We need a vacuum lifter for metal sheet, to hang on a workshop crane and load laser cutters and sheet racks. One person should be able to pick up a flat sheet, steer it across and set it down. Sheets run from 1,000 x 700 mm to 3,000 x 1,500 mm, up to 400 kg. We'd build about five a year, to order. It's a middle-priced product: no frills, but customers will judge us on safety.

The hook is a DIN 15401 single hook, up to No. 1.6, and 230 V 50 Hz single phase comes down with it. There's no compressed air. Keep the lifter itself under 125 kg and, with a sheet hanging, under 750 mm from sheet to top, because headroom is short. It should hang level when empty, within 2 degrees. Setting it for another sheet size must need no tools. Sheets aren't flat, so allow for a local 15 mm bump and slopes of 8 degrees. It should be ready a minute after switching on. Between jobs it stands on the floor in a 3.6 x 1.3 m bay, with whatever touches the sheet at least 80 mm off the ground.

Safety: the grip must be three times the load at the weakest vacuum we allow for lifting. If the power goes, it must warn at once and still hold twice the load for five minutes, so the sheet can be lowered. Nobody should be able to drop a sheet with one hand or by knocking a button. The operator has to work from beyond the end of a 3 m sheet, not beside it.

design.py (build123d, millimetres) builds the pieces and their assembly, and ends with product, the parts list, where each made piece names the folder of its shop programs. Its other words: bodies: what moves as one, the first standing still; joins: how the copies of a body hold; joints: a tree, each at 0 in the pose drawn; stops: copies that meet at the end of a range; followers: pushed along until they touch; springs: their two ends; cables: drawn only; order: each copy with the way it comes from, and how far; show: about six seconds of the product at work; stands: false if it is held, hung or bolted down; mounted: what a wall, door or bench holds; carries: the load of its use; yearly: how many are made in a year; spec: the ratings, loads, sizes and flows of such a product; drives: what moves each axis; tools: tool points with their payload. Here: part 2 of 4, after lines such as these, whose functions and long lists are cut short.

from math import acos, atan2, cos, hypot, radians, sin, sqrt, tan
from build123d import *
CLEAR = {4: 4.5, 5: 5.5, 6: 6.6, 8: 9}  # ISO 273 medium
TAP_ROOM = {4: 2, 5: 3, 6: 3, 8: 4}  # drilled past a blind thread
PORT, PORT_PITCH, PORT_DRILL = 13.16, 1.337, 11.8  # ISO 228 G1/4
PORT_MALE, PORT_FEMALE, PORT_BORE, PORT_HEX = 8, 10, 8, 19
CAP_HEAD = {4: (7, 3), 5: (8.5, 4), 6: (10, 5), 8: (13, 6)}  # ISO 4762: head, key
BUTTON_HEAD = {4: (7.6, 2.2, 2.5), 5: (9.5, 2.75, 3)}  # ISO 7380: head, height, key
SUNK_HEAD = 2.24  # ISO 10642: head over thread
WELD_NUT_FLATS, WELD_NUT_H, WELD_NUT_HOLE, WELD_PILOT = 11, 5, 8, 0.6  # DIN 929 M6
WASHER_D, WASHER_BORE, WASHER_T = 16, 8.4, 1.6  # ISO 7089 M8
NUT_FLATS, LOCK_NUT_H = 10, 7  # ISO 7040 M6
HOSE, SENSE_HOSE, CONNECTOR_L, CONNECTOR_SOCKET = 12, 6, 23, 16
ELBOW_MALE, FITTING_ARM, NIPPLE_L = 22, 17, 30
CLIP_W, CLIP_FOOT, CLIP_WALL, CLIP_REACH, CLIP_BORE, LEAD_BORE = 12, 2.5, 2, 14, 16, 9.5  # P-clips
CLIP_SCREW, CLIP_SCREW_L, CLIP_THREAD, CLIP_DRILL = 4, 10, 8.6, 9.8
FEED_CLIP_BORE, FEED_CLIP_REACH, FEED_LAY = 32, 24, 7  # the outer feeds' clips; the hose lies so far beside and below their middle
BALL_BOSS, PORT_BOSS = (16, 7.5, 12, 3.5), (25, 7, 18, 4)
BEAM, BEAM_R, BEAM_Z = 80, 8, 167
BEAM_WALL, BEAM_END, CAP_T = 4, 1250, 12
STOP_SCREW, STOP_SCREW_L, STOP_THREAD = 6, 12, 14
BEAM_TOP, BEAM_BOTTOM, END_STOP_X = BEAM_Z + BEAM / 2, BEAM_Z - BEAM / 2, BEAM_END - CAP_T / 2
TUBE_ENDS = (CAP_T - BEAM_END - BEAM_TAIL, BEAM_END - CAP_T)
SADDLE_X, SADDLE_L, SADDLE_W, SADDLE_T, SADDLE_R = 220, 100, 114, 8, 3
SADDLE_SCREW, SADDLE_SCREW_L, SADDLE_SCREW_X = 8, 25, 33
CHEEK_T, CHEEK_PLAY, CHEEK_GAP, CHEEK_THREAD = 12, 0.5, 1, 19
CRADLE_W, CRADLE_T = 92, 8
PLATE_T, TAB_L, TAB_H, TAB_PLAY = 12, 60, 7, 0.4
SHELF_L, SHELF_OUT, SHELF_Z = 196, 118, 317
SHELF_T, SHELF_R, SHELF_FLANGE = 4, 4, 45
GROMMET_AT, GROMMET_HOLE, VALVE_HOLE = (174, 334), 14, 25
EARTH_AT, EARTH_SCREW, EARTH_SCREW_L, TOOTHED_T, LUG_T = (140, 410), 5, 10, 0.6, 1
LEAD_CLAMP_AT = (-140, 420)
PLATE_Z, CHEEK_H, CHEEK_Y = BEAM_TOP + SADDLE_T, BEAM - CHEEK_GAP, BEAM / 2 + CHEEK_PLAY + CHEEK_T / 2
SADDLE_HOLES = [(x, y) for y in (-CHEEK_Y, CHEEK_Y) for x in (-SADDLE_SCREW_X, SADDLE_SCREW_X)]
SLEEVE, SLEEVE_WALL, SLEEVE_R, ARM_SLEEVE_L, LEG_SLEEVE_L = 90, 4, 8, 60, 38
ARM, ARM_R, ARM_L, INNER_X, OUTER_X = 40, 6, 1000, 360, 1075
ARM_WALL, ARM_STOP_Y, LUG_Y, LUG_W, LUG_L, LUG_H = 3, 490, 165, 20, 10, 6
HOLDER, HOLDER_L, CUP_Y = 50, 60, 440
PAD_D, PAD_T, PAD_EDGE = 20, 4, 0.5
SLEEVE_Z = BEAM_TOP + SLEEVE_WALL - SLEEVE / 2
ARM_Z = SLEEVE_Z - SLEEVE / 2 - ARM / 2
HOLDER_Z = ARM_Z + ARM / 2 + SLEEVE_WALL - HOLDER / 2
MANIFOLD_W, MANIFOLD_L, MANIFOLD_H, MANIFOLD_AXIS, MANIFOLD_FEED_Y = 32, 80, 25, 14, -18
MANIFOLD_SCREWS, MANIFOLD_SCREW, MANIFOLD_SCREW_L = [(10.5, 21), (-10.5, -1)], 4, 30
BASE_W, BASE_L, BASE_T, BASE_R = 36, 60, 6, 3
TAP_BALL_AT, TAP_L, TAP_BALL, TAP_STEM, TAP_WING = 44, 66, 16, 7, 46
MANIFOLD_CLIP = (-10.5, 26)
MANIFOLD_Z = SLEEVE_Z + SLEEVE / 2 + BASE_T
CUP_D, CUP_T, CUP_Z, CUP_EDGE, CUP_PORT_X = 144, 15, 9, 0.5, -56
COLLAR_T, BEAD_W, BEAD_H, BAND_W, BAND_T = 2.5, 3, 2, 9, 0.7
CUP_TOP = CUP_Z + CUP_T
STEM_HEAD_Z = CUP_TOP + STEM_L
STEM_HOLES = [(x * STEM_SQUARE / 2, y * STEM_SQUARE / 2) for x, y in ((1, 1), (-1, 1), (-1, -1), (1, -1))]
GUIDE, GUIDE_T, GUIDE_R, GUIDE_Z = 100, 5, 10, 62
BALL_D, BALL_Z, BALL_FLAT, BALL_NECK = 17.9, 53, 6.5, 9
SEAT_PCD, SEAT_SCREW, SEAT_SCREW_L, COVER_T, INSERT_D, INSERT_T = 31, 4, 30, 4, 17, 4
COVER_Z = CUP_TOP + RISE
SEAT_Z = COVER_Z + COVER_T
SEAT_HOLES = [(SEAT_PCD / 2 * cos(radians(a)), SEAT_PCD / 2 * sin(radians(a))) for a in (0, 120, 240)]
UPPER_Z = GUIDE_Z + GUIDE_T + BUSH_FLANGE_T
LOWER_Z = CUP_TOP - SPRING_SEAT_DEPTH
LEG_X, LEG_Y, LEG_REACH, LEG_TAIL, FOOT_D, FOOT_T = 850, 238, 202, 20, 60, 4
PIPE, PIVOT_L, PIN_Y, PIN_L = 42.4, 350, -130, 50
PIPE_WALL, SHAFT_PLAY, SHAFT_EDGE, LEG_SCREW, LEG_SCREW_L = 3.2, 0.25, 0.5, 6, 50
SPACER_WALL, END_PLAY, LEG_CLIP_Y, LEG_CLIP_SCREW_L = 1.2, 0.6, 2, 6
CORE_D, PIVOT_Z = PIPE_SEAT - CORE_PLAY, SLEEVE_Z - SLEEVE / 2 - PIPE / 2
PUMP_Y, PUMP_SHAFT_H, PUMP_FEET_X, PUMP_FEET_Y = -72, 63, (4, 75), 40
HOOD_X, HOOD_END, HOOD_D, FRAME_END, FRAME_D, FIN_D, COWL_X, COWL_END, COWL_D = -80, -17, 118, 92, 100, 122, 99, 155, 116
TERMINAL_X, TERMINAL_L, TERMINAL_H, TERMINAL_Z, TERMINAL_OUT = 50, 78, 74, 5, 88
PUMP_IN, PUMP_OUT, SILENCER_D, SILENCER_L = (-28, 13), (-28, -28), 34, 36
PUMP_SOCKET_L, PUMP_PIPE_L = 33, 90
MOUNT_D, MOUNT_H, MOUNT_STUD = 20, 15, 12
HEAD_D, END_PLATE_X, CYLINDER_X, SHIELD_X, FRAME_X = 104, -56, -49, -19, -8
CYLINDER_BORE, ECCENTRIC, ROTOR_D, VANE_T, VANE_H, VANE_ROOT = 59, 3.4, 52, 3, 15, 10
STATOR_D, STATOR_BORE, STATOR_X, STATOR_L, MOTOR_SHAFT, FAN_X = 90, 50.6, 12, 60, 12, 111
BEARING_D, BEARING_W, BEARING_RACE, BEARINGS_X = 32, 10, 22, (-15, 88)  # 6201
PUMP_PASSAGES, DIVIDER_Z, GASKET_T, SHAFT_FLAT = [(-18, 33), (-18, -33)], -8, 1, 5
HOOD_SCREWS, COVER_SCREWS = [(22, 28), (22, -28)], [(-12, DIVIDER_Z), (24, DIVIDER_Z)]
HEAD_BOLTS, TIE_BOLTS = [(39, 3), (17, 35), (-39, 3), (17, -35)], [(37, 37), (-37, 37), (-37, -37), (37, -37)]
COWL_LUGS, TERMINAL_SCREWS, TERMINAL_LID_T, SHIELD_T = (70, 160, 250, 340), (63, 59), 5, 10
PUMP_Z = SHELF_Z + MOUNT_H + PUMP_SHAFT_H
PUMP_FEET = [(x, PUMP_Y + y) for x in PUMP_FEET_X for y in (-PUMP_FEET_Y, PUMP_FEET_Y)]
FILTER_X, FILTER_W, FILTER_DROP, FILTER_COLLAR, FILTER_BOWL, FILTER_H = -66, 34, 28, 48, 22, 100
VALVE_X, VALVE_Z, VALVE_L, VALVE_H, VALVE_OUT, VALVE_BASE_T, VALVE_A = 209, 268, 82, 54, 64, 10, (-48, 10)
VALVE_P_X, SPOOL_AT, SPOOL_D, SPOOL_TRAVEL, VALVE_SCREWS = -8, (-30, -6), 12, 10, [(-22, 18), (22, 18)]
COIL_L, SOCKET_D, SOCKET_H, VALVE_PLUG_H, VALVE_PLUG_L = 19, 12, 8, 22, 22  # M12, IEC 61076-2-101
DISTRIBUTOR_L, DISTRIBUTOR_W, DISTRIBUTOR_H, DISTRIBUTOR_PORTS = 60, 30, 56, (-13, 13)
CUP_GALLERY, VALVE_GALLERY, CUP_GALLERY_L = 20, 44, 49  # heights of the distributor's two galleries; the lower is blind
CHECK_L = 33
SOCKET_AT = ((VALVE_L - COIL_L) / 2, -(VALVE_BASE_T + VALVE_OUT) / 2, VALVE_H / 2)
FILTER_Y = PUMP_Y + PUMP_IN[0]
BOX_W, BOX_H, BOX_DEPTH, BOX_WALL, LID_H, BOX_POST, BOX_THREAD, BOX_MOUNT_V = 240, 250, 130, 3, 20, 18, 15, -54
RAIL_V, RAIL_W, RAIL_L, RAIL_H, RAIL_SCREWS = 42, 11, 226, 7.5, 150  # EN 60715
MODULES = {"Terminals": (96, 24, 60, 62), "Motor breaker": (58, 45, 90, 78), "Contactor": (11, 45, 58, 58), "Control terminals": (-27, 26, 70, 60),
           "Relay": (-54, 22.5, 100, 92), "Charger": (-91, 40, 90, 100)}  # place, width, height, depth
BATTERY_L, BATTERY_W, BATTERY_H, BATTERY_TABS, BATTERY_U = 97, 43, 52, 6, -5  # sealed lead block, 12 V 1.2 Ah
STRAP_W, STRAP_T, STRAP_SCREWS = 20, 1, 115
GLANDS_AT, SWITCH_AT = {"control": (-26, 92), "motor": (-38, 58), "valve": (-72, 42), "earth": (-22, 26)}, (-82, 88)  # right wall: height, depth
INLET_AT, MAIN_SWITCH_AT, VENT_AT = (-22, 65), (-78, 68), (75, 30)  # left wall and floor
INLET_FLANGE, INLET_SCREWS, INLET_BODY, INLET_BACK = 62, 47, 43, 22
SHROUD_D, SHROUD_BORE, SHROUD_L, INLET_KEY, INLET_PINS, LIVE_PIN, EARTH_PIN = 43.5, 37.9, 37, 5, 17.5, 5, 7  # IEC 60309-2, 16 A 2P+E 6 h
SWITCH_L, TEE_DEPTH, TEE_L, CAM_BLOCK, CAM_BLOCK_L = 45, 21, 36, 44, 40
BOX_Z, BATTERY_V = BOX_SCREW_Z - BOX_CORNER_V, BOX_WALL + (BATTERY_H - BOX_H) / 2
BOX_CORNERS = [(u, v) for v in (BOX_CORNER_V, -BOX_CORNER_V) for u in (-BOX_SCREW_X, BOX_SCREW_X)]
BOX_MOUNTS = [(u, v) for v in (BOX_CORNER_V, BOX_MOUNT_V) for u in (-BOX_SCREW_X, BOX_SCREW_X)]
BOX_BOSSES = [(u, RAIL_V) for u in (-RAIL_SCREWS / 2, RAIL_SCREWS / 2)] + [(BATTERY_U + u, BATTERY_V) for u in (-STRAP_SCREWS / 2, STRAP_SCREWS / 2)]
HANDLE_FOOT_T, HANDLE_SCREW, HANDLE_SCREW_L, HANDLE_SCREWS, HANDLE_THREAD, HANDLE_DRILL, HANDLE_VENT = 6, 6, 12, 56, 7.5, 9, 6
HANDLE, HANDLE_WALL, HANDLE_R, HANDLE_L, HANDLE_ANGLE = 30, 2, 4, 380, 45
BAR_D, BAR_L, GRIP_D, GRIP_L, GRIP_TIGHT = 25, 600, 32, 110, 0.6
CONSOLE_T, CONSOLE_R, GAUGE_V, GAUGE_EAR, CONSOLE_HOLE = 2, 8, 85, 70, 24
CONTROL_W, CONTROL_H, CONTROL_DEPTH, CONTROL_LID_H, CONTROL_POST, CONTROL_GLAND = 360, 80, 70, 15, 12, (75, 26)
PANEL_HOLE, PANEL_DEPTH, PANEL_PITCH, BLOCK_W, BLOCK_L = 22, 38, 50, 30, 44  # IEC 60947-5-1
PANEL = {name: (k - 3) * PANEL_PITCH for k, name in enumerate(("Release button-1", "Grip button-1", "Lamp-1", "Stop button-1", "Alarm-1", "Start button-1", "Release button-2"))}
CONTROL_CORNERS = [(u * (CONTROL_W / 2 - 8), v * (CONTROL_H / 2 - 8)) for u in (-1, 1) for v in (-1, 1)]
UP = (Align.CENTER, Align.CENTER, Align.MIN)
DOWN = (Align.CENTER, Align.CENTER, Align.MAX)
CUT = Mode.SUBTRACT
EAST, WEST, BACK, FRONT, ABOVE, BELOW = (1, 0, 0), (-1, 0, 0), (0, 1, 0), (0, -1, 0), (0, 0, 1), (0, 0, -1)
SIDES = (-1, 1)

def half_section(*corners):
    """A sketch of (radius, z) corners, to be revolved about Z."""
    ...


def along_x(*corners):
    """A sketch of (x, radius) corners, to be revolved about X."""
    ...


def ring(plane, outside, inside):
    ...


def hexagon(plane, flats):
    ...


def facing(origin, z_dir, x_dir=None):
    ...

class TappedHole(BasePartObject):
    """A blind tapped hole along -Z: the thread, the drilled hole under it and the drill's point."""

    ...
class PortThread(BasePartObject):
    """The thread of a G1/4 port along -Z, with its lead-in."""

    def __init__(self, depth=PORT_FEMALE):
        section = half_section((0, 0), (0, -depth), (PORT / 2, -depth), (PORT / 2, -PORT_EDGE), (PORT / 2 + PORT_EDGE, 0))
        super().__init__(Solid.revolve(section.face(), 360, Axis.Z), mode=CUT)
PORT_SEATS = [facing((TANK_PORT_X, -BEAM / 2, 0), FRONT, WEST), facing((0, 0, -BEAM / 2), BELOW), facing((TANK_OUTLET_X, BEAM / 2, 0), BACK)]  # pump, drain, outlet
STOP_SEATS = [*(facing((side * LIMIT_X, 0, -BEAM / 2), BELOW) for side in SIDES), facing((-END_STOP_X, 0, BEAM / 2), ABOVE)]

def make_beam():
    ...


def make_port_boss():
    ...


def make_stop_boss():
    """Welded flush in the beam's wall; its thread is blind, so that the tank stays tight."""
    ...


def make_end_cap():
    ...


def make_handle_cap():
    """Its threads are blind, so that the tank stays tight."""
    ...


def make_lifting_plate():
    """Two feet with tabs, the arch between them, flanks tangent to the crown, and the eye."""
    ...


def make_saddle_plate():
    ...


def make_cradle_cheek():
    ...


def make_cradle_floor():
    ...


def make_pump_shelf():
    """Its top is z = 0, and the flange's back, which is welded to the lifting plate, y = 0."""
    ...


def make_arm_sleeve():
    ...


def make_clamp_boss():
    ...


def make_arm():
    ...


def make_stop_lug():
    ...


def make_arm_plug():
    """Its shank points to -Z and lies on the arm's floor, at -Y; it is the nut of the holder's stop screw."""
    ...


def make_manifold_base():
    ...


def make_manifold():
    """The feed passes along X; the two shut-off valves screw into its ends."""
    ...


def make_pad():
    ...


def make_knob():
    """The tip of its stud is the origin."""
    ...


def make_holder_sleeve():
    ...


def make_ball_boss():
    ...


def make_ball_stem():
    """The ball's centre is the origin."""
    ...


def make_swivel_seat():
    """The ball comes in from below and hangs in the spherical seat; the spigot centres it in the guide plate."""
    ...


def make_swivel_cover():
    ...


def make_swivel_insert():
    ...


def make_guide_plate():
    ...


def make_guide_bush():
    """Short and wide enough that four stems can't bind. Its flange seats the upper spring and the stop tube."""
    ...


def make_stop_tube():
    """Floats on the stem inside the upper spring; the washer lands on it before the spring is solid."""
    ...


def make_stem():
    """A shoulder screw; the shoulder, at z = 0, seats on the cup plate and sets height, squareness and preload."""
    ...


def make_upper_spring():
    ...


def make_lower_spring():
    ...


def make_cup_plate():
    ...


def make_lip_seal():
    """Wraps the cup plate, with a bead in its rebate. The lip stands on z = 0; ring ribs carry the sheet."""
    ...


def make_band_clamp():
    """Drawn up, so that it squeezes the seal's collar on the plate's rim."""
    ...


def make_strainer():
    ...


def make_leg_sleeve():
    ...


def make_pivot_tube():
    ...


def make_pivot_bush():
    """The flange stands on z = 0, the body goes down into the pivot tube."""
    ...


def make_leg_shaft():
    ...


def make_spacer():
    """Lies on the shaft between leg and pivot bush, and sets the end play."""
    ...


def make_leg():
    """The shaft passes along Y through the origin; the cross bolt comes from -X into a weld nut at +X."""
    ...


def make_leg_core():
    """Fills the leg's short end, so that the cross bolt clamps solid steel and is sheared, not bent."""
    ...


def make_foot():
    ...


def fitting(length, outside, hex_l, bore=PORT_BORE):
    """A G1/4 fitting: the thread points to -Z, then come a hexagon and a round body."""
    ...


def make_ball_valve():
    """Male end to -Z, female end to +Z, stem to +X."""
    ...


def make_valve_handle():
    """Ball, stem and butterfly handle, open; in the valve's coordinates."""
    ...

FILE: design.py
def make_valve_coil():
    """Two windings and a holding magnet, and the switch that reports the spool's place; all end in the socket on top."""
    y, z = SPOOL_AT
    with BuildPart() as coil:
        with Locations((VALVE_L / 2, -VALVE_BASE_T, 0)):
            Box(COIL_L, VALVE_OUT - VALVE_BASE_T, VALVE_H, align=(Align.MAX, Align.MAX, Align.CENTER))
        fillet(coil.edges().filter_by(Axis.X), 8)
        extrude(ring(Plane((VALVE_L / 2 - 3, y, z), z_dir=(-1, 0, 0)), SPOOL_D + 0.06, 0), COIL_L, mode=CUT)
        with Locations(SOCKET_AT):
            Cylinder(SOCKET_D / 2, SOCKET_H, align=UP)
    return coil.part


def make_valve_plug():
    """Its nut stands on z = 0; the cable leaves to +Y."""
    outlet = Plane((0, 0, VALVE_PLUG_H), z_dir=BACK)
    with BuildPart() as plug:
        Cylinder(7.5, 11, align=UP)
        Cylinder(6.5, VALVE_PLUG_H + 7, align=UP)
        extrude(ring(outlet, 11, 0), VALVE_PLUG_L)
        Cylinder(SOCKET_D / 2, SOCKET_H, align=UP, mode=CUT)
    return plug.part


def make_valve_spool():
    """At the left its groove joins the cups to the tank; at the right it shuts the tank and vents the cups. It stays latched at either end without current."""
    end, land = VALVE_L / 2 - 3 - SPOOL_TRAVEL, SPOOL_D / 2
    with BuildPart() as spool:
        revolve(along_x((-24, 0), (end, 0), (end, land), (6, land), (6, 2.5), (-12, 2.5), (-12, land), (-24, land)), Axis.X)
    return spool.part


# ================================================================ vane pump, one bought unit; its shaft is the X axis

def pump_seats(x, spots, way=WEST):
    return [facing((x, y, z), way) for y, z in spots]


TERMINAL_BACK = Plane((TERMINAL_X, -FRAME_D / 2, TERMINAL_Z), x_dir=EAST, z_dir=FRONT)
TERMINAL_DEPTH = TERMINAL_OUT - FRAME_D / 2 - TERMINAL_LID_T
TERMINAL_CORNERS = [(u * TERMINAL_SCREWS[0] / 2, v * TERMINAL_SCREWS[1] / 2) for u in SIDES for v in SIDES]
TERMINAL_FOOT = [TERMINAL_BACK.location * Pos(u * 33, -TERMINAL_Z, 0) for u in SIDES]
TERMINAL_GLAND = facing((TERMINAL_X + TERMINAL_L / 2, -FRAME_D / 2 - 19, -8), EAST)
COWL_SEATS = [Rotation(angle, 0, 0) * Pos(COWL_X + 4, 0, COWL_D / 2) for angle in COWL_LUGS]


def make_pump_hood():
    with BuildPart() as hood:
        extrude(ring(Plane.YZ.offset(HOOD_X), HOOD_D, 0), HOOD_END - HOOD_X)
        fillet(hood.edges().sort_by(Axis.X)[0], 7)
        with Locations((-53, -63, -17)):
            Box(36, 30, 38, align=(Align.CENTER, Align.MIN, Align.CENTER))
        extrude(ring(Plane.YZ.offset(HOOD_X + 2), HEAD_D + 8, 0), HOOD_END - HOOD_X, mode=CUT)
        with Locations(*[Rotation(angle, 0, 0) * Location((-44, 0, HOOD_D / 2)) for angle in (0, 25, 40, 55, 70)]):  # cooling slots
            Box(24, 2.5, 12, mode=CUT)
        with BuildSketch(Plane.YZ.offset(HOOD_X)):
            with Locations(PUMP_IN, PUMP_OUT):
                Circle(11)
            with Locations(*HOOD_SCREWS):
                Circle(CLEAR[4] / 2)
        extrude(amount=2, mode=CUT)
    return hood.part


def cover_chambers(x):
    """Inlet chamber above, outlet chamber below; the wall between them carries the two screws."""
    with BuildSketch(Plane.YZ.offset(x)) as chambers:
        Circle(HEAD_D / 2 - 3)
        with Locations((0, DIVIDER_Z)):
            Rectangle(HEAD_D, 4, mode=CUT)
        with Locations(*COVER_SCREWS):
            Circle(5, mode=CUT)
    return chambers.sketch


def make_pump_filter_cover():
    with BuildPart() as cover:
        extrude(ring(Plane.YZ.offset(HOOD_X + 2), HEAD_D, 0), END_PLATE_X - GASKET_T - HOOD_X - 2)
        extrude(cover_chambers(END_PLATE_X), -16, mode=CUT)
        with Locations(*pump_seats(HOOD_X, (PUMP_IN, PUMP_OUT))):
            Cylinder(10.5, 4, align=DOWN)
            PortThread()
        with Locations(*pump_seats(HOOD_X + 2, COVER_SCREWS)):
            CounterBoreHole(CLEAR[4] / 2, 3.8, 5)
        with Locations(*pump_seats(HOOD_X + 2, HOOD_SCREWS)):
            Cylinder(2, 5, align=DOWN, mode=CUT)
    return cover.part


def make_pump_gasket():
    with BuildPart() as gasket:
        extrude(ring(Plane.YZ.offset(END_PLATE_X), HEAD_D, 0), -GASKET_T)
        extrude(cover_chambers(END_PLATE_X), -GASKET_T, mode=CUT)
        with Locations(*pump_seats(END_PLATE_X, COVER_SCREWS)):
            Hole(CLEAR[4] / 2)
    return gasket.part


def make_pump_cartridge():
    with BuildPart() as cartridge:
        with Locations(*pump_seats(END_PLATE_X, PUMP_PASSAGES[:1])):
            Cylinder(10, 15.8, align=UP)
            Cylinder(4.5, 5, align=DOWN)
            Hole(3.5)
    return cartridge.part


def make_pump_end_plate():
    with BuildPart() as plate:
        with BuildSketch(Plane.YZ.offset(END_PLATE_X)):
            Circle(HEAD_D / 2)
            with Locations(*PUMP_PASSAGES):
                Circle(4.5, mode=CUT)
            with Locations(*HEAD_BOLTS):
                Circle(CLEAR[5] / 2, mode=CUT)
        extrude(amount=CYLINDER_X - END_PLATE_X)
        with Locations(*pump_seats(END_PLATE_X, COVER_SCREWS)):
            Cylinder(2, 6, align=DOWN, mode=CUT)
    return plate.part


def make_pump_cylinder():
    with BuildPart() as cylinder:
        with BuildSketch(Plane.YZ.offset(CYLINDER_X)):
            Circle(HEAD_D / 2 - 7)
            with PolarLocations(HEAD_D / 2 - 4, 16):
                Rectangle(8, 4)
            with Locations((ECCENTRIC, 0)):
                Circle(CYLINDER_BORE / 2, mode=CUT)
            with Locations(*HEAD_BOLTS):
                Circle(CLEAR[5] / 2, mode=CUT)
        extrude(amount=SHIELD_X - CYLINDER_X)
        with BuildSketch(Plane.YZ.offset(CYLINDER_X)):
            for y, z in PUMP_PASSAGES:
                SlotCenterPoint((0.8 * y, 0.8 * z), (y, z), 9)
        extrude(amount=14, mode=CUT)
    return cylinder.part


def flatted_bore(x):
    """Takes either end of the motor's shaft."""
    with BuildSketch(Plane.YZ.offset(x)) as bore:
        Circle(MOTOR_SHAFT / 2)
        with Locations((0, SHAFT_FLAT)):
            Rectangle(MOTOR_SHAFT, MOTOR_SHAFT, align=(Align.CENTER, Align.MIN), mode=CUT)
    return bore.sketch


def make_pump_rotor():
    with BuildPart() as rotor:
        with BuildSketch(Plane.YZ.offset(CYLINDER_X + 0.05)):
            Circle(ROTOR_D / 2)
            with PolarLocations(VANE_ROOT + ROTOR_D / 2, 4):
                Rectangle(ROTOR_D, VANE_T + 0.1, mode=CUT)
        extrude(amount=SHIELD_X - CYLINDER_X - 0.1)
        extrude(flatted_bore(CYLINDER_X), SHIELD_X - CYLINDER_X, mode=CUT)
    return rotor.part


def make_pump_vane():
    """Its rounded tip is the origin, and points to +Z."""
    with BuildPart() as vane:
        Box(SHIELD_X - CYLINDER_X - 0.1, VANE_T, VANE_H, align=DOWN)
        fillet(vane.edges().filter_by(Axis.X).group_by(Axis.Z)[-1], VANE_T / 2 - 0.1)
    return vane.part


def make_front_shield():
    seat = BEARINGS_X[0]
    with BuildPart() as shield:
        revolve(along_x((SHIELD_X, 6.1), (seat, 6.1), (seat, BEARING_D / 2), (seat + BEARING_W, BEARING_D / 2), (seat + BEARING_W, 20), (FRAME_X - 3, 22),
                        (FRAME_X - 3, STATOR_D / 2), (FRAME_X, STATOR_D / 2), (FRAME_X, HEAD_D / 2 + 4), (SHIELD_X, HEAD_D / 2 + 4)), Axis.X)
        with Locations(*pump_seats(SHIELD_X, HEAD_BOLTS)):
            Hole(5 / 2)
        with Locations(*pump_seats(FRAME_X, TIE_BOLTS, EAST)):
            Cylinder(2, 9, align=DOWN, mode=CUT)
    return shield.part


def make_rear_shield():
    seat, back = BEARINGS_X[1], FRAME_END + SHIELD_T
    with BuildPart() as shield:
        revolve(along_x((back, 6.5), (back, FRAME_D / 2), (FRAME_END, FRAME_D / 2), (FRAME_END, STATOR_D / 2), (back - 4, STATOR_D / 2), (back - 4, 22),
                        (seat, 20), (seat, BEARING_D / 2), (seat + BEARING_W, BEARING_D / 2), (seat + BEARING_W, 6.5)), Axis.X)
        with Locations(*pump_seats(back, TIE_BOLTS, EAST)):
            Cylinder(4.4, SHIELD_T, align=DOWN)
            Hole(CLEAR[4] / 2)
        with Locations(*[lug * Pos(0, 0, -1.15) for lug in COWL_SEATS]):
            Box(10, 8, 9, align=DOWN)
            Cylinder(2, 7, align=DOWN, mode=CUT)
    return shield.part


def make_motor_frame():
    length = FRAME_END - FRAME_X
    with BuildPart() as frame:
        with BuildSketch(Plane.YZ.offset(FRAME_X)):
            Circle(FRAME_D / 2)
            with PolarLocations(FIN_D / 2 - 7, 24):
                Rectangle(14, 2.5)
            with Locations((-8, FIN_D / 2 - 7)):  # seat of the rating plate
                RectangleRounded(56, 16, 2)
            with Locations((-PUMP_FEET_Y, 17 - PUMP_SHAFT_H), (PUMP_FEET_Y, 17 - PUMP_SHAFT_H)):
                Rectangle(18, 34)
            with Locations((-FRAME_D / 2, TERMINAL_Z)):  # seat of the terminal box
                Rectangle(30, TERMINAL_H, align=(Align.MAX, Align.CENTER), mode=CUT)
                Rectangle(10, TERMINAL_H - 24, align=(Align.MIN, Align.CENTER))
            with Locations(*TIE_BOLTS):
                Circle(4.4)
                Circle(CLEAR[4] / 2, mode=CUT)
            Circle(STATOR_D / 2, mode=CUT)
        extrude(amount=length)
        with Locations(*[facing((x, y - PUMP_Y, -PUMP_SHAFT_H), (0, 0, -1)) for x, y in PUMP_FEET]):
            TappedHole(6, MOUNT_STUD + 2, MOUNT_STUD + 4)
        with Locations(*TERMINAL_FOOT):
            Hole(2, 5)
    return frame.part


def make_motor_stator():
    x0, x1, bore, back = STATOR_X, STATOR_X + STATOR_L, STATOR_BORE / 2, STATOR_D / 2
    with BuildPart() as stator:
        revolve(along_x((x0, bore), (x1, bore), (x1, bore + 3), (x1 + 12, bore + 4), (x1 + 12, back - 5), (x1, back - 4), (x1, back),
                        (x0, back), (x0, back - 4), (x0 - 12, back - 5), (x0 - 12, bore + 4), (x0, bore + 3)), Axis.X)
    return stator.part


def make_motor_rotor():
    """The shaft with its squirrel cage."""
    x0, x1, shaft, cage = STATOR_X, STATOR_X + STATOR_L, MOTOR_SHAFT / 2, STATOR_BORE / 2 - 0.3
    a, b = BEARINGS_X[0] + BEARING_W, BEARINGS_X[1]
    with BuildPart() as rotor:
        revolve(along_x((CYLINDER_X + 1, 0), (COWL_END - 15, 0), (COWL_END - 15, shaft), (b, shaft), (b, 8), (x1, 8), (x1, cage), (x0, cage), (x0, 8),
                        (a, 8), (a, shaft), (CYLINDER_X + 1, shaft)), Axis.X)
        with Locations((SHIELD_X - 30, 0, SHAFT_FLAT), (FAN_X, 0, SHAFT_FLAT)):  # flats for the vane rotor and the fan
            Box(30, MOTOR_SHAFT, MOTOR_SHAFT, align=(Align.MIN, Align.CENTER, Align.MIN), mode=CUT)
    return rotor.part


def bearing_ring(outside, inside):
    with BuildPart() as race:
        extrude(ring(Plane.YZ, outside, inside), BEARING_W)
    return race.part


def make_bearing_outer_ring():
    return bearing_ring(BEARING_D, BEARING_RACE + 0.1)


def make_bearing_inner_ring():
    return bearing_ring(BEARING_RACE, MOTOR_SHAFT)


def make_motor_fan():
    with BuildPart() as fan:
        with BuildSketch(Plane.YZ.offset(FAN_X)):
            Circle(11)
            with PolarLocations(29, 9):
                Rectangle(40, 2)
        extrude(amount=28)
        extrude(ring(Plane.YZ.offset(FAN_X), 84, 0), 2)
        extrude(flatted_bore(FAN_X), 28, mode=CUT)
    return fan.part


def make_fan_cowl():
    with BuildPart() as cowl:
        extrude(ring(Plane.YZ.offset(COWL_X), COWL_D, 0), COWL_END - COWL_X)
        fillet(cowl.edges().sort_by(Axis.X)[-1], 14)
        offset(amount=-1, openings=cowl.faces().sort_by(Axis.X)[0])
        with BuildSketch(Plane.YZ.offset(COWL_END)):  # grille
            with GridLocations(10, 10, 6, 6):
                Rectangle(7, 7)
        extrude(amount=-2, mode=CUT)
        with Locations(*COWL_SEATS):
            Hole(CLEAR[4] / 2, 3)
    return cowl.part


def make_terminal_box():
    with BuildPart() as box:
        with BuildSketch(TERMINAL_BACK):
            RectangleRounded(TERMINAL_L, TERMINAL_H, 5)
        extrude(amount=TERMINAL_DEPTH)
        with BuildSketch(TERMINAL_BACK.offset(2)):
            RectangleRounded(TERMINAL_L - 5, TERMINAL_H - 5, 3)
            with Locations(*TERMINAL_CORNERS):
                Rectangle(10, 10, mode=CUT)
        extrude(amount=TERMINAL_DEPTH, mode=CUT)
        with Locations(*[TERMINAL_BACK.location * Pos(u, v, TERMINAL_DEPTH) for u, v in TERMINAL_CORNERS]):
            Cylinder(2, 10, align=DOWN, mode=CUT)
        with Locations(*TERMINAL_FOOT):
            Hole(CLEAR[4] / 2, 2)
        with Locations(TERMINAL_GLAND):
            Cylinder(8, 5, align=DOWN, mode=CUT)
        with Locations(TERMINAL_BACK.location * Pos(-6, -13, 2)):  # terminal board
            Box(32, 22, 22, align=UP)
    return box.part


def make_terminal_lid():
    with BuildPart() as lid:
        with BuildSketch(TERMINAL_BACK.offset(TERMINAL_DEPTH)):
            RectangleRounded(TERMINAL_L + 1, TERMINAL_H + 1, 5.5)
            with Locations(*TERMINAL_CORNERS):
                Circle(CLEAR[4] / 2, mode=CUT)
        extrude(amount=TERMINAL_LID_T)
        fillet(lid.faces().sort_by(Axis.Y)[0].outer_wire().edges(), 2)
    return lid.part


def make_capacitor():
    with BuildPart() as can:
        extrude(ring(Plane((TERMINAL_X, -FRAME_D / 2 - 17, TERMINAL_Z + 18), z_dir=(1, 0, 0)), 30, 0), 26, both=True)
    return can.part


def make_silencer():
    with BuildPart() as silencer:
        add(fitting(8, 16, 5))
        revolve(half_section((5, 5), (SILENCER_D / 2 - 2, 5), (SILENCER_D / 2, 7), (SILENCER_D / 2, SILENCER_L - 2), (SILENCER_D / 2 - 2, SILENCER_L),
                             (3, SILENCER_L), (3, SILENCER_L - 3), (SILENCER_D / 2 - 3, SILENCER_L - 3), (SILENCER_D / 2 - 3, 8), (5, 8)), Axis.Z)
    return silencer.part


def make_rubber_mount():
    with BuildPart() as mount:
        Cylinder(MOUNT_D / 2, MOUNT_H, align=UP)
        with Locations((0, 0, MOUNT_H / 2)):
            Cylinder(3, MOUNT_H + 2 * MOUNT_STUD)
    return mount.part


# ================================================================ switch box and control box: the back is z = 0, the lid faces +Z

def box_shell(width, length, corners, post, height):
    """An open tray with four corner posts."""
    with BuildPart() as shell:
        with BuildSketch():
            RectangleRounded(width, length, 8)
        extrude(amount=height)
        with BuildSketch(Plane.XY.offset(BOX_WALL)):
            RectangleRounded(width - 2 * BOX_WALL, length - 2 * BOX_WALL, 5)
            with Locations(*corners):
                RectangleRounded(post, post, 3, mode=CUT)
        extrude(amount=height, mode=CUT)
    return shell.part


def wall_seat(side, at):
    return facing((side * BOX_W / 2, *at), (side, 0, 0), ABOVE)


GLAND_SEATS = {name: wall_seat(-1, at) for name, at in GLANDS_AT.items()}
SWITCH_SEAT, INLET_SEAT, MAIN_SWITCH_SEAT = wall_seat(-1, SWITCH_AT), wall_seat(1, INLET_AT), wall_seat(1, MAIN_SWITCH_AT)
VENT_SEAT = facing((VENT_AT[0], -BOX_H / 2, VENT_AT[1]), FRONT)
INLET_HOLES = [(x * INLET_SCREWS / 2, y * INLET_SCREWS / 2) for x in SIDES for y in SIDES]
CONTROL_GLAND_SEAT = facing((*CONTROL_GLAND, 0), BELOW)


def make_switch_box():
    """Its back is closed. Everything that has a wire or a hose sits in this tray, so that the lid comes right off."""
    with BuildPart() as box:
        add(box_shell(BOX_W, BOX_H, BOX_CORNERS, BOX_POST, BOX_DEPTH - LID_H))
        with Locations(*BOX_MOUNTS[2:]):
            Box(BOX_POST, BOX_POST, BOX_THREAD + 7, align=UP)
        with Locations(*[facing((x, y, 0), BELOW) for x, y in BOX_MOUNTS]):
            TappedHole(5, BOX_THREAD, BOX_THREAD + TAP_ROOM[5])
        with Locations(*[(x, y, BOX_DEPTH - LID_H) for x, y in BOX_CORNERS]):
            TappedHole(4, 12, 14)
        with Locations(*[(u, v, RAIL_W) for u, v in BOX_BOSSES]):
            Cylinder(6, RAIL_W, align=DOWN)
            Cylinder(2, RAIL_W - 1, align=DOWN, mode=CUT)
        with Locations(*GLAND_SEATS.values(), VENT_SEAT):
            Cylinder(12, 8, align=DOWN)
            Cylinder(8, 8, align=DOWN, mode=CUT)
        with Locations(*[INLET_SEAT * Pos(x, y) for x, y in INLET_HOLES]):
            Cylinder(5, 12, align=DOWN)
            Cylinder(2, 10, align=DOWN, mode=CUT)
        for seat, d in ((INLET_SEAT, INLET_BODY + 1), (MAIN_SWITCH_SEAT, PANEL_HOLE + 0.4), (SWITCH_SEAT, PORT + 0.8)):
            with Locations(seat):
                Cylinder(d / 2, BOX_WALL, align=DOWN, mode=CUT)
    return box.part


def make_box_lid():
    """Its outer face is z = 0."""
    with BuildPart() as lid:
        add(box_shell(BOX_W, BOX_H, BOX_CORNERS, BOX_POST, LID_H), rotation=(0, 180, 0))
        with Locations(*BOX_CORNERS):
            CounterBoreHole(CLEAR[4] / 2, 4, 5)
    return lid.part


def make_control_box():
    height = CONTROL_DEPTH - CONTROL_LID_H
    with BuildPart() as box:
        add(box_shell(CONTROL_W, CONTROL_H, CONTROL_CORNERS, CONTROL_POST, height))
        with Locations(*[facing((u, v, w), way) for u, v in CONTROL_CORNERS for w, way in ((0, BELOW), (height, ABOVE))]):
            TappedHole(4, 12, 14)
        with Locations(CONTROL_GLAND_SEAT):
            Cylinder(10.5, 8, align=DOWN)
            Cylinder(8, 8, align=DOWN, mode=CUT)
    return box.part


def make_control_lid():
    """Its outer face is z = 0."""
    with BuildPart() as lid:
        add(box_shell(CONTROL_W, CONTROL_H, CONTROL_CORNERS, CONTROL_POST, CONTROL_LID_H), rotation=(0, 180, 0))
        with Locations(*CONTROL_CORNERS):
            CounterBoreHole(CLEAR[4] / 2, 4, 5)
        with Locations(*[(u, 0) for u in PANEL.values()]):
            Hole(PANEL_HOLE / 2 + 0.2)
    return lid.part


def make_contact_block():
    """Sits in the control box's base, under its button, lamp or buzzer, so that the lid carries no wire."""
    with BuildPart() as block:
        Box(BLOCK_W, BLOCK_L, CONTROL_DEPTH - PANEL_DEPTH - BOX_WALL, align=UP)
    return block.part


def make_din_rail():
    with BuildPart() as rail:
        with BuildSketch(Plane.YZ):
            Polygon((0, 0), (13.5, 0), (13.5, RAIL_H - 1), (17.5, RAIL_H - 1), (17.5, RAIL_H), (12.5, RAIL_H), (12.5, 1), (0, 1), align=None)
            mirror(about=Plane.YZ)
        extrude(amount=RAIL_L / 2, both=True)
        with Locations((-RAIL_SCREWS / 2, 0), (RAIL_SCREWS / 2, 0)):
            Hole(CLEAR[4] / 2)
    return rail.part


def rail_module(name):
    """A housing that hooks over both lips of the rail, whose face is z = 0."""
    _, width, height, depth = MODULES[name]
    with BuildPart() as module:
        with BuildSketch(Plane.YZ):
            Polygon((0, 0), (17.6, 0), (17.6, -1.1), (16.8, -1.1), (17.6, -3), (19, -3), (19, 0), (height / 2, 0), (height / 2, depth - 14),
                    (min(22.5, height / 2 - 5), depth - 14), (min(22.5, height / 2 - 5), depth), (0, depth), align=None)
            mirror(about=Plane.YZ)
        extrude(amount=width / 2, both=True)
    return module.part


def make_terminals():
    return rail_module("Terminals")


def make_motor_breaker():
    return rail_module("Motor breaker")


def make_charger():
    return rail_module("Charger")


def make_contactor():
    return rail_module("Contactor")


def make_control_terminals():
    return rail_module("Control terminals")


def make_battery():
    """Lies on z = 0, with its two tabs at +Y."""
    with BuildPart() as battery:
        Box(BATTERY_L, BATTERY_H, BATTERY_W, align=UP)
        with Locations(*[(side * (BATTERY_L / 2 - 12), (BATTERY_H + BATTERY_TABS) / 2, BATTERY_W / 2) for side in SIDES]):
            Box(4.8, BATTERY_TABS, 0.8)
    return battery.part


def make_battery_strap():
    """In the battery's coordinates; its feet stand on two bosses of the box, and its tongue holds the battery down on the box's floor."""
    side, tip, foot = BATTERY_L / 2, STRAP_SCREWS / 2 + 6, RAIL_W - BOX_WALL
    with BuildPart() as strap:
        with BuildSketch(Plane.XZ):
            Polygon((0, BATTERY_W), (side, BATTERY_W), (side, foot), (tip, foot), (tip, foot + STRAP_T), (side + STRAP_T, foot + STRAP_T),
                    (side + STRAP_T, BATTERY_W + STRAP_T), (0, BATTERY_W + STRAP_T), align=None)
            mirror(about=Plane.YZ)
        extrude(amount=STRAP_W / 2, both=True)
        with Locations((0, 0, BATTERY_W + STRAP_T)):
            Box(STRAP_W, BATTERY_H / 2, STRAP_T, align=(Align.CENTER, Align.MIN, Align.MAX))
        with Locations((0, BATTERY_H / 2, BATTERY_W + STRAP_T)):
            Box(STRAP_W, STRAP_T, 10, align=(Align.CENTER, Align.MIN, Align.MAX))
        with Locations((-STRAP_SCREWS / 2, 0), (STRAP_SCREWS / 2, 0)):
            Hole(CLEAR[4] / 2)
    return strap.part


def make_relay():
    return rail_module("Relay")


def make_vacuum_switch():
    """Stands inside the box's wall; its thread passes through into the tee, so that the hose stays outside."""
    with BuildPart() as switch:
        revolve(half_section((0, -12), (PORT / 2, -12), (PORT / 2, 0), (11, 0), (11, SWITCH_L), (0, SWITCH_L)), Axis.Z)
        extrude(hexagon(Plane.XY, 24), 8)
    return switch.part


def panel_device(*head):
    """A 22 mm panel device (IEC 60947-5-1): the head's corners above the lid, thread and contacts below."""
    with BuildPart() as device:
        revolve(half_section((0, -PANEL_DEPTH), (9, -PANEL_DEPTH), (9, -14), (PANEL_HOLE / 2, -14), (PANEL_HOLE / 2, 0), *head), Axis.Z)
    return device.part


def make_stop_button():
    return panel_device((14.5, 0), (14.5, 10), (10, 10), (10, 18), (20, 18), (20, 24), (14, 29), (0, 30))


def make_release_button():
    return panel_device((14.5, 0), (14.5, 12), (12, 12), (12, 10), (0, 10))


def make_grip_button():
    return panel_device((14.5, 0), (14.5, 10), (11.5, 10), (11.5, 15), (0, 15))


def make_start_button():
    return panel_device((14.5, 0), (14.5, 10), (11.5, 10), (11.5, 11), (0, 11))


def make_lamp():
    return panel_device((14.5, 0), (14.5, 8), (12, 13), (7, 15), (0, 16))


def make_main_switch():
    with BuildPart() as switch:
        add(panel_device((20, 0), (20, 10), (0, 10)))
        with Locations((0, 0, 10)):
            Box(8, 36, 15, align=UP)
    return switch.part


def make_main_switch_contacts():
    """Clips on the main switch from inside the box."""
    with BuildPart() as block:
        with Locations((0, 0, -14)):
            Box(CAM_BLOCK, CAM_BLOCK, CAM_BLOCK_L, align=DOWN)
        Cylinder(9, PANEL_DEPTH, align=DOWN, mode=CUT)
    return block.part


def make_box_vent():
    """M16 x 1.5; lets the battery's gas out."""
    with BuildPart() as vent:
        extrude(hexagon(Plane.XY, 19), 7)
        Cylinder(8, 8, align=DOWN)
        Hole(3)
    return vent.part


def make_alarm():
    return panel_device((14.5, 0), (14.5, 14), (11, 20), (0, 21))


def make_panel_nut():
    with BuildPart() as part:
        extrude(ring(Plane.XY, 28, PANEL_HOLE), 7)
    return part.part


def make_gauge():
    """63 mm, 0 to -1 bar, G1/4 at the back; eleven ticks and a pointer."""
    with BuildPart() as gauge:
        revolve(half_section((0, -12), (PORT / 2, -12), (PORT / 2, 0), (30, 0), (31.5, 2), (31.5, 22), (34, 22), (34, 28), (30, 28), (30, 24), (0, 24)), Axis.Z)
        with BuildSketch(Plane.XY.offset(24)):
            with PolarLocations(25, 11, start_angle=-45, angular_range=270, endpoint=True):
                Rectangle(6, 1)
        extrude(amount=-0.5, mode=CUT)
        with BuildSketch(Plane.XY.offset(24)):
            Polygon((-2, 2), (2, -2), (16, 16), align=None)
            Circle(3.5)
        extrude(amount=1)
    return gauge.part


def make_gauge_tee():
    """Screws on the vacuum switch from outside the box, and passes the 6 mm line along Y, on to the gauge."""
    with BuildPart() as tee:
        extrude(hexagon(Plane.XY, PORT_HEX), -14)
        with Locations((0, 0, -TEE_DEPTH)):
            Cylinder(6.5, TEE_L, rotation=(90, 0, 0))
            Cylinder(5, TEE_DEPTH, align=UP)
            Cylinder(SENSE_HOSE / 2 + 0.1, TEE_L, rotation=(90, 0, 0), mode=CUT)
            Cylinder(2, TEE_DEPTH, align=UP, mode=CUT)
        PortThread()
    return tee.part


def make_gauge_connector():
    """Screws on the gauge from behind the console."""
    with BuildPart() as connector:
        extrude(hexagon(Plane.XY, PORT_HEX), -14)
        Cylinder(6.5, TEE_L, align=DOWN)
        Hole(2)
        PortThread(11)
        with Locations((0, 0, -TEE_L)):
            Cylinder(SENSE_HOSE / 2 + 0.1, CONNECTOR_SOCKET, align=UP, mode=CUT)
    return connector.part


def make_toothed_washer():
    with BuildPart() as washer:
        extrude(ring(Plane.XY, 10, 5.3), TOOTHED_T)
    return washer.part


def make_earth_lug():
    with BuildPart() as lug:
        extrude(ring(Plane.XY, 10, 5.3), LUG_T)
        with Locations((0, 4, 0)):
            Box(4, 7, LUG_T, align=(Align.CENTER, Align.MIN, Align.MIN))
        with Locations((0, 9, 0)):
            Box(4, 4, 8, align=UP)
    return lug.part


def make_gland():
    """M16 x 1.5, with its thread to -Z."""
    with BuildPart() as gland:
        revolve(half_section((0, -8), (8, -8), (8, 0), (7.6, 3.5), (7.6, 5.5), (10.6, 5.5), (10.6, 19), (7.6, 25), (0, 25)), Axis.Z)
        extrude(hexagon(Plane.XY, 19), 3.5)
        Hole(4.6)
    return gland.part


def make_grommet():
    with BuildPart() as grommet:
        revolve(half_section((4.2, 1.5), (9, 1.5), (9, 0), (GROMMET_HOLE / 2 + 0.3, 0), (GROMMET_HOLE / 2 + 0.3, -PLATE_T), (5.5, -PLATE_T), (4.2, -PLATE_T + 2)), Axis.Z)
    return grommet.part


def p_clip(bore, reach=CLIP_REACH):
    """Its screw is the origin; the loop lies at -Y, along X."""
    loop = Plane((0, -reach, bore / 2 + CLIP_WALL), z_dir=EAST)
    with BuildPart() as clip:
        with Locations((0, 6, 0)):
            Box(CLIP_W, reach + 6, CLIP_FOOT, align=(Align.CENTER, Align.MAX, Align.MIN))
        extrude(ring(loop, bore + 2 * CLIP_WALL, 0), CLIP_W / 2, both=True)
        extrude(ring(loop, bore, 0), CLIP_W / 2, both=True, mode=CUT)
        Hole(CLEAR[CLIP_SCREW] / 2)
    return clip.part


def make_cable_clip():
    """Hose and cable run freely in it as the arms are set."""
    return p_clip(CLIP_BORE)


def make_feed_clip():
    """Stands in line with the inner arm's connector, and is wide enough for the hose to rise over the outer manifold, also with both arms at the leg frame's stop."""
    return p_clip(FEED_CLIP_BORE, FEED_CLIP_REACH)


def make_lead_clamp():
    """Takes the pull of the supply lead, which comes down from the crane's hook."""
    return p_clip(LEAD_BORE)


def make_mains_inlet():
    """IEC 60309-2, 16 A 2P+E, with its sealed flange on z = 0. The thick earth pin and the key lie at 6 h, toward -Y."""
    with BuildPart() as inlet:
        with BuildSketch():
            RectangleRounded(INLET_FLANGE, INLET_FLANGE, 6)
        extrude(amount=4)
        Cylinder(INLET_BODY / 2, INLET_BACK, align=DOWN)
        with BuildSketch(Plane.XY.offset(4)):
            Circle(SHROUD_D / 2)
            Rectangle(INLET_KEY, SHROUD_D / 2 + 4, align=(Align.CENTER, Align.MAX))
            Circle(SHROUD_BORE / 2, mode=CUT)
        extrude(amount=SHROUD_L)
        with Locations((0, -INLET_PINS / 2, 4)):
            Cylinder(EARTH_PIN / 2, SHROUD_L - 1, align=UP)
        with Locations((0, 0, 4)):
            with PolarLocations(INLET_PINS / 2, 2, start_angle=30, angular_range=120, endpoint=True):
                Cylinder(LIVE_PIN / 2, SHROUD_L - 2, align=UP)
        with Locations(*INLET_HOLES):
            Hole(CLEAR[4] / 2)
    return inlet.part


# ================================================================ standard screws and nuts

def shank(d, length):
    return [(0, -length), (d / 2 - 0.6, -length), (d / 2, 0.6 - length)]


def cap_screw(d, length):
    head, key = CAP_HEAD[d]
    with BuildPart() as screw:
        revolve(half_section(*shank(d, length), (d / 2, 0), (head / 2, 0), (head / 2, 0.9 * d), (0.45 * head, d), (0, d)), Axis.Z)
        extrude(hexagon(Plane.XY.offset(d), key), -0.55 * d, mode=CUT)
    return screw.part


def button_screw(d, length):
    head, height, key = BUTTON_HEAD[d]
    with BuildPart() as screw:
        revolve(half_section(*shank(d, length), (d / 2, 0), (head / 2, 0), (head / 2, 0.15 * height), (0.4 * head, 0.6 * height), (0.22 * head, height), (0, height)), Axis.Z)
        extrude(hexagon(Plane.XY.offset(height), key), -0.7 * height, mode=CUT)
    return screw.part


def sunk_screw(d, length):
    head = SUNK_HEAD * d
    with BuildPart() as screw:
        revolve(half_section(*shank(d, length), (d / 2, (d - head) / 2), (head / 2, 0), (0, 0)), Axis.Z)
        extrude(hexagon(Plane.XY, 2.5), -1.8, mode=CUT)
    return screw.part

def make_lock_nut():
    with BuildPart() as part:
        extrude(hexagon(Plane.XY, NUT_FLATS), LOCK_NUT_H)
        Hole(3)
    return part.part


def make_washer():
    with BuildPart() as washer:
        extrude(ring(Plane.XY, WASHER_D, WASHER_BORE), WASHER_T)
    return washer.part


def make_leg_nut():
    with BuildPart() as part:
        extrude(hexagon(Plane.XY, WELD_NUT_FLATS), WELD_NUT_H)
        Cylinder(WELD_NUT_HOLE / 2 - 0.1, WELD_PILOT, align=DOWN)
        Hole(LEG_SCREW / 2)
    return part.part


# ================================================================ places

ARM_XS = (-OUTER_X, -INNER_X, INNER_X, OUTER_X)
CUP_XYS = [(x, side * CUP_Y) for x in ARM_XS for side in SIDES]
ARMS = [Pos(x, 0, 0) for x in ARM_XS]
CUPS = [Location((x, y, 0), (0, 0, 0 if x > 0 else 180)) for x, y in CUP_XYS]  # +X points outboard
LEG_FRAMES = [Location((side * LEG_X, 0, 0), (0, 0, 0 if side < 0 else 180)) for side in SIDES]  # +X points inboard
LEGS = [frame * Pos(0, side * LEG_Y, PIVOT_Z) for frame in LEG_FRAMES for side in SIDES]
STEMS = [cup * Pos(x, y, 0) for cup in CUPS for x, y in STEM_HOLES]
ENDS = [facing((x, 0, BEAM_Z), (side, 0, 0), (0, side, 0)) for x, side in zip(TUBE_ENDS, SIDES)]
SADDLES = [Pos(side * SADDLE_X, 0, 0) for side in SIDES]

# Each clamp's place is on the face that its pad presses.
CLAMPS = ([cup * facing((ARM / 2, 0, HOLDER_Z), EAST) for cup in CUPS]
          + [arm * facing((0, BEAM / 2, SLEEVE_Z), BACK) for arm in ARMS]
          + [frame * facing((0, -BEAM / 2, SLEEVE_Z), FRONT) for frame in LEG_FRAMES])
CLAMP_BOSS_AT = (SLEEVE - BEAM) / 2
TANK_PORTS = [Pos(0, 0, BEAM_Z) * seat for seat in PORT_SEATS]
STOP_BOSSES = [Pos(0, 0, BEAM_Z) * seat for seat in STOP_SEATS]

TAPS = [arm * facing((0, side * MANIFOLD_L / 2, MANIFOLD_Z + MANIFOLD_AXIS), (0, side, 0), ABOVE) for arm in ARMS for side in SIDES]
FEEDS = [arm * facing((side * MANIFOLD_W / 2, MANIFOLD_FEED_Y, MANIFOLD_Z + MANIFOLD_AXIS), (side, 0, 0), ABOVE) for arm in ARMS for side in SIDES]

PUMP = Pos(0, PUMP_Y, PUMP_Z)
VANE_ANGLES = (0, 90, 180, 270)
VANE_TIPS = [sqrt((CYLINDER_BORE / 2 - VANE_T / 2) ** 2 - (ECCENTRIC * cos(radians(a))) ** 2) - ECCENTRIC * sin(radians(a)) + VANE_T / 2 - 0.05 for a in VANE_ANGLES]
VANES = [PUMP * Rotation(a, 0, 0) * Pos((CYLINDER_X + SHIELD_X) / 2, 0, tip) for a, tip in zip(VANE_ANGLES, VANE_TIPS)]
PUMP_SCREWS = {"Pump screw": (4, 6, pump_seats(HOOD_X, HOOD_SCREWS) + COWL_SEATS + [foot * Pos(0, 0, 2) for foot in TERMINAL_FOOT]),
               "Terminal lid screw": (4, 12, [TERMINAL_BACK.location * Pos(u, v, TERMINAL_DEPTH + TERMINAL_LID_T) for u, v in TERMINAL_CORNERS]),
               "Filter cover screw": (4, 22, pump_seats(HOOD_X + 7, COVER_SCREWS)),
               "End plate bolt": (5, 45, pump_seats(END_PLATE_X, HEAD_BOLTS)),
               "Tie bolt": (4, 118, pump_seats(FRAME_END + SHIELD_T, TIE_BOLTS, EAST))}  # thread, length, seats
ELBOW_MOUTH = facing((FITTING_ARM, 0, ELBOW_MALE), EAST)
PUMP_SOCKET = PUMP * facing((HOOD_X, *PUMP_IN), WEST, BELOW)
PUMP_ELBOW = PUMP_SOCKET * Pos(0, 0, PUMP_SOCKET_L)
PUMP_PIPE = PUMP_ELBOW * ELBOW_MOUTH
RELIEF_TEE = Pos(PUMP_PIPE.position) * Pos(0, 0, -PUMP_PIPE_L - FITTING_ARM)
FILTER = Pos(FILTER_X, FILTER_Y, SHELF_Z - SHELF_T)
FILTER_PORTS = [FILTER * facing((side * FILTER_W / 2, 0, -FILTER_DROP), (side, 0, 0), BACK) for side in SIDES]
TANK_ELBOW, DRAIN, TANK_OUTLET = [port * Pos(0, 0, PORT_BOSS[1]) for port in TANK_PORTS]
CHECK = TANK_ELBOW * ELBOW_MOUTH
VALVE = Pos(VALVE_X, -PLATE_T / 2, VALVE_Z)
VALVE_PLUG = VALVE * Pos(SOCKET_AT)
DISTRIBUTOR = VALVE * Pos(-VALVE_L / 2 - NIPPLE_L - DISTRIBUTOR_L / 2, VALVE_A[0], VALVE_A[1] - VALVE_GALLERY)
GAUGE_LINE = DISTRIBUTOR * facing((DISTRIBUTOR_PORTS[1], DISTRIBUTOR_W / 2, CUP_GALLERY), BACK)

CONNECTORS = {**{f"cup {j}": cup * Pos(CUP_PORT_X, 0, CUP_TOP) for j, cup in enumerate(CUPS, 1)},
              **{f"tap {j}": tap * Pos(0, 0, TAP_L) for j, tap in enumerate(TAPS, 1)},
              **{f"feed {j}": FEEDS[j - 1] for j in (3, 4, 5, 6)},
              **{f"feed {j}": FEEDS[j - 1] * ELBOW_MOUTH for j in (1, 8)},
              "pump": RELIEF_TEE * facing((0, 0, -FITTING_ARM), BELOW),
              "tank": CHECK * Pos(0, 0, CHECK_L),
              "tank outlet": TANK_OUTLET,
              "valve": VALVE * facing((VALVE_P_X, 0, SPOOL_AT[1]), BACK),
              "valve gallery": DISTRIBUTOR * facing((-DISTRIBUTOR_L / 2, 0, VALVE_GALLERY), WEST),
              "filter outlet": FILTER_PORTS[0] * ELBOW_MOUTH,
              "filter inlet": FILTER_PORTS[1],
              "cup gallery": DISTRIBUTOR * facing((-DISTRIBUTOR_L / 2, 0, CUP_GALLERY), WEST),
              "left": DISTRIBUTOR * facing((DISTRIBUTOR_PORTS[0], 0, 0), BELOW),
              "right": DISTRIBUTOR * facing((DISTRIBUTOR_PORTS[1], 0, 0), BELOW)}

HANDLE_FOOT = ENDS[1] * Pos(0, 0, CAP_T)
HANDLE_STEM = Location((BEAM_END + HANDLE_FOOT_T, 0, BEAM_Z), (0, -HANDLE_ANGLE, 0))
CONSOLE = HANDLE_STEM * facing((HANDLE_L, 0, -(HANDLE + BAR_D) / 2), EAST, BACK)  # the bar lies in the corner between stem and console
HANDLE_BAR = CONSOLE * Pos(0, 0, -BAR_D / 2)
CONTROL = CONSOLE * Pos(0, 0, CONSOLE_T)
CONTROL_LID = CONTROL * Pos(0, 0, CONTROL_DEPTH)
DEVICES = {name: CONTROL_LID * Pos(u, 0, 0) for name, u in PANEL.items()}

BOX = facing((0, PLATE_T / 2, BOX_Z), BACK, WEST)
LID = BOX * Pos(0, 0, BOX_DEPTH)
RAIL_FACE = BOX * Pos(0, RAIL_V, RAIL_W + RAIL_H)
BATTERY = BOX * Pos(BATTERY_U, BATTERY_V, BOX_WALL)
INLET, MAIN_SWITCH = BOX * INLET_SEAT * Rotation(0, 0, 180), BOX * MAIN_SWITCH_SEAT
GAUGE_TEE = BOX * SWITCH_SEAT
GLANDS = {**{name: BOX * seat for name, seat in GLAND_SEATS.items()}, "handle": CONTROL * CONTROL_GLAND_SEAT, "pump": PUMP * TERMINAL_GLAND}
EARTH = facing((EARTH_AT[0], PLATE_T / 2, EARTH_AT[1]), BACK, EAST)
GROMMET = facing((GROMMET_AT[0], -PLATE_T / 2, GROMMET_AT[1]), FRONT)
LEAD_CLAMP = facing((LEAD_CLAMP_AT[0], PLATE_T / 2, LEAD_CLAMP_AT[1]), BACK, BELOW) * Rotation(0, 0, 180)
ARM_CLIPS = [arm * Pos(*MANIFOLD_CLIP, MANIFOLD_Z + MANIFOLD_H) for arm in ARMS[2:]]
LEG_CLIPS = [Pos(side * LEG_X, side * LEG_CLIP_Y, SLEEVE_Z + SLEEVE / 2) for side in SIDES]
FLIP = Rotation(180, 0, 0)


def copies(piece, places):
    return [place * piece for place in places]


def pump_screws(name, shape):
    d, length, seats = PUMP_SCREWS[name]
    return copies(shape(d, length), [PUMP * seat for seat in seats])


if __name__ == "__main__":
    assembly = Compound(children=[
        Pos(0, 0, BEAM_Z) * make_beam(),  # Beam-1
        ENDS[0] * make_end_cap(),  # End cap-1
        ENDS[1] * make_handle_cap(),  # Handle cap-1
        *copies(make_port_boss(), TANK_PORTS),  # Port boss
        *copies(make_stop_boss(), STOP_BOSSES),  # Stop boss
        facing((0, PLATE_T / 2, PLATE_Z), FRONT, EAST) * make_lifting_plate(),  # Lifting plate-1
        *copies(make_saddle_plate(), [s * Pos(0, 0, BEAM_TOP) for s in SADDLES]),  # Saddle plate
        *copies(make_cradle_cheek(), [s * facing((0, side * CHEEK_Y + CHEEK_T / 2, BEAM_BOTTOM + CHEEK_H / 2), FRONT, EAST) for s in SADDLES for side in SIDES]),  # Cradle cheek
        *copies(make_cradle_floor(), [s * Pos(0, 0, BEAM_BOTTOM - CRADLE_T) for s in SADDLES]),  # Cradle floor
        *copies(cap_screw(SADDLE_SCREW, SADDLE_SCREW_L), [s * Pos(x, y, PLATE_Z) for s in SADDLES for x, y in SADDLE_HOLES]),  # Saddle screw
        Pos(0, -PLATE_T / 2, SHELF_Z) * make_pump_shelf(),  # Pump shelf-1

        *copies(make_arm_sleeve(), [arm * Pos(0, 0, SLEEVE_Z) for arm in ARMS]),  # Arm sleeve
        *copies(make_arm(), [arm * Pos(0, 0, ARM_Z) for arm in ARMS]),  # Arm
        *copies(make_arm_plug(), [arm * facing((0, side * ARM_L / 2, ARM_Z), (0, side, 0), (-side, 0, 0)) for arm in ARMS for side in SIDES]),  # Arm plug
        *copies(make_stop_lug(), [arm * Pos(0, side * LUG_Y, ARM_Z - (ARM + LUG_H) / 2) for arm in ARMS for side in SIDES]),  # Stop lug
        *copies(cap_screw(STOP_SCREW, STOP_SCREW_L), [arm * Pos(0, side * ARM_STOP_Y, ARM_Z - ARM / 2) * FLIP for arm in ARMS for side in SIDES]
                + [Pos(side * END_STOP_X, 0, BEAM_TOP) for side in SIDES] + STOP_BOSSES[:2]),  # Stop screw
        *copies(make_manifold_base(), [arm * Pos(0, 0, MANIFOLD_Z - BASE_T) for arm in ARMS]),  # Manifold base
        *copies(make_manifold(), [arm * Pos(0, 0, MANIFOLD_Z) for arm in ARMS]),  # Manifold
        *copies(cap_screw(MANIFOLD_SCREW, MANIFOLD_SCREW_L), [arm * Pos(x, y, MANIFOLD_Z + MANIFOLD_H) for arm in ARMS for x, y in MANIFOLD_SCREWS]),  # Manifold screw
        *copies(make_ball_valve(), TAPS),  # Ball valve
        *copies(make_valve_handle(), TAPS),  # Valve handle
        *copies(make_clamp_boss(), [clamp * Pos(0, 0, CLAMP_BOSS_AT) for clamp in CLAMPS]),  # Clamp boss
        *copies(make_pad(), CLAMPS),  # Pad
        *copies(make_knob(), [clamp * Pos(0, 0, PAD_T) for clamp in CLAMPS]),  # Knob

        *copies(make_holder_sleeve(), [cup * Pos(0, 0, HOLDER_Z) for cup in CUPS]),  # Holder sleeve
        *copies(make_ball_boss(), [cup * Pos(0, 0, HOLDER_Z - HOLDER / 2) * FLIP for cup in CUPS]),  # Ball boss
        *copies(make_ball_stem(), [cup * Pos(0, 0, BALL_Z) for cup in CUPS]),  # Ball stem
        *copies(make_swivel_seat(), [cup * Pos(0, 0, SEAT_Z) for cup in CUPS]),  # Swivel seat
        *copies(make_swivel_insert(), [cup * Pos(0, 0, SEAT_Z) for cup in CUPS]),  # Swivel insert
        *copies(make_swivel_cover(), [cup * Pos(0, 0, COVER_Z) for cup in CUPS]),  # Swivel cover
        *copies(sunk_screw(SEAT_SCREW, SEAT_SCREW_L), [cup * Pos(x, y, COVER_Z) * FLIP for cup in CUPS for x, y in SEAT_HOLES]),  # Swivel screw
        *copies(make_guide_plate(), [cup * Pos(0, 0, GUIDE_Z) for cup in CUPS]),  # Guide plate
        *copies(make_guide_bush(), [stem * Pos(0, 0, GUIDE_Z + GUIDE_T) for stem in STEMS]),  # Guide bush
        *copies(make_stop_tube(), [stem * Pos(0, 0, UPPER_Z) for stem in STEMS]),  # Stop tube
        *copies(make_upper_spring(), [stem * Pos(0, 0, UPPER_Z) for stem in STEMS]),  # Upper spring
        *copies(make_lower_spring(), [cup * Pos(0, 0, LOWER_Z) for cup in CUPS]),  # Lower spring
        *copies(make_stem(), [stem * Pos(0, 0, CUP_TOP) for stem in STEMS]),  # Stem
        *copies(make_washer(), [stem * Pos(0, 0, STEM_HEAD_Z - WASHER_T) for stem in STEMS]),  # Washer
        *copies(make_cup_plate(), [cup * Pos(0, 0, CUP_Z) for cup in CUPS]),  # Cup plate
        *copies(make_strainer(), [cup * Pos(CUP_PORT_X, 0, CUP_Z) for cup in CUPS]),  # Strainer
        *copies(make_lip_seal(), CUPS),  # Lip seal
        *copies(make_band_clamp(), [cup * Pos(0, 0, CUP_TOP - 1 - BAND_W) for cup in CUPS]),  # Band clamp

        *copies(make_leg_sleeve(), [frame * Location((0, 0, SLEEVE_Z), (0, 0, 180)) for frame in LEG_FRAMES]),  # Leg sleeve
        *copies(make_pivot_tube(), [frame * Pos(0, 0, PIVOT_Z) for frame in LEG_FRAMES]),  # Pivot tube
        *copies(make_pivot_bush(), [frame * facing((0, side * PIVOT_L / 2, PIVOT_Z), (0, side, 0)) for frame in LEG_FRAMES for side in SIDES]),  # Pivot bush
        *copies(make_leg_shaft(), [frame * Pos(0, 0, PIVOT_Z) for frame in LEG_FRAMES]),  # Leg shaft
        *copies(make_spacer(), [frame * facing((0, side * (LEG_Y - PIPE / 2), PIVOT_Z), (0, -side, 0), EAST) for frame in LEG_FRAMES for side in SIDES]),  # Spacer
        *copies(make_leg(), LEGS),  # Leg
        *copies(make_foot(), [leg * Pos(0, 0, LEG_REACH - FOOT_T) for leg in LEGS]),  # Foot
        *copies(make_leg_core(), LEGS),  # Leg core
        *copies(make_leg_nut(), [leg * facing((PIPE / 2, 0, 0), EAST) for leg in LEGS]),  # Leg nut
        *copies(cap_screw(LEG_SCREW, LEG_SCREW_L), [leg * facing((-PIPE / 2, 0, 0), WEST) for leg in LEGS]),  # Leg screw
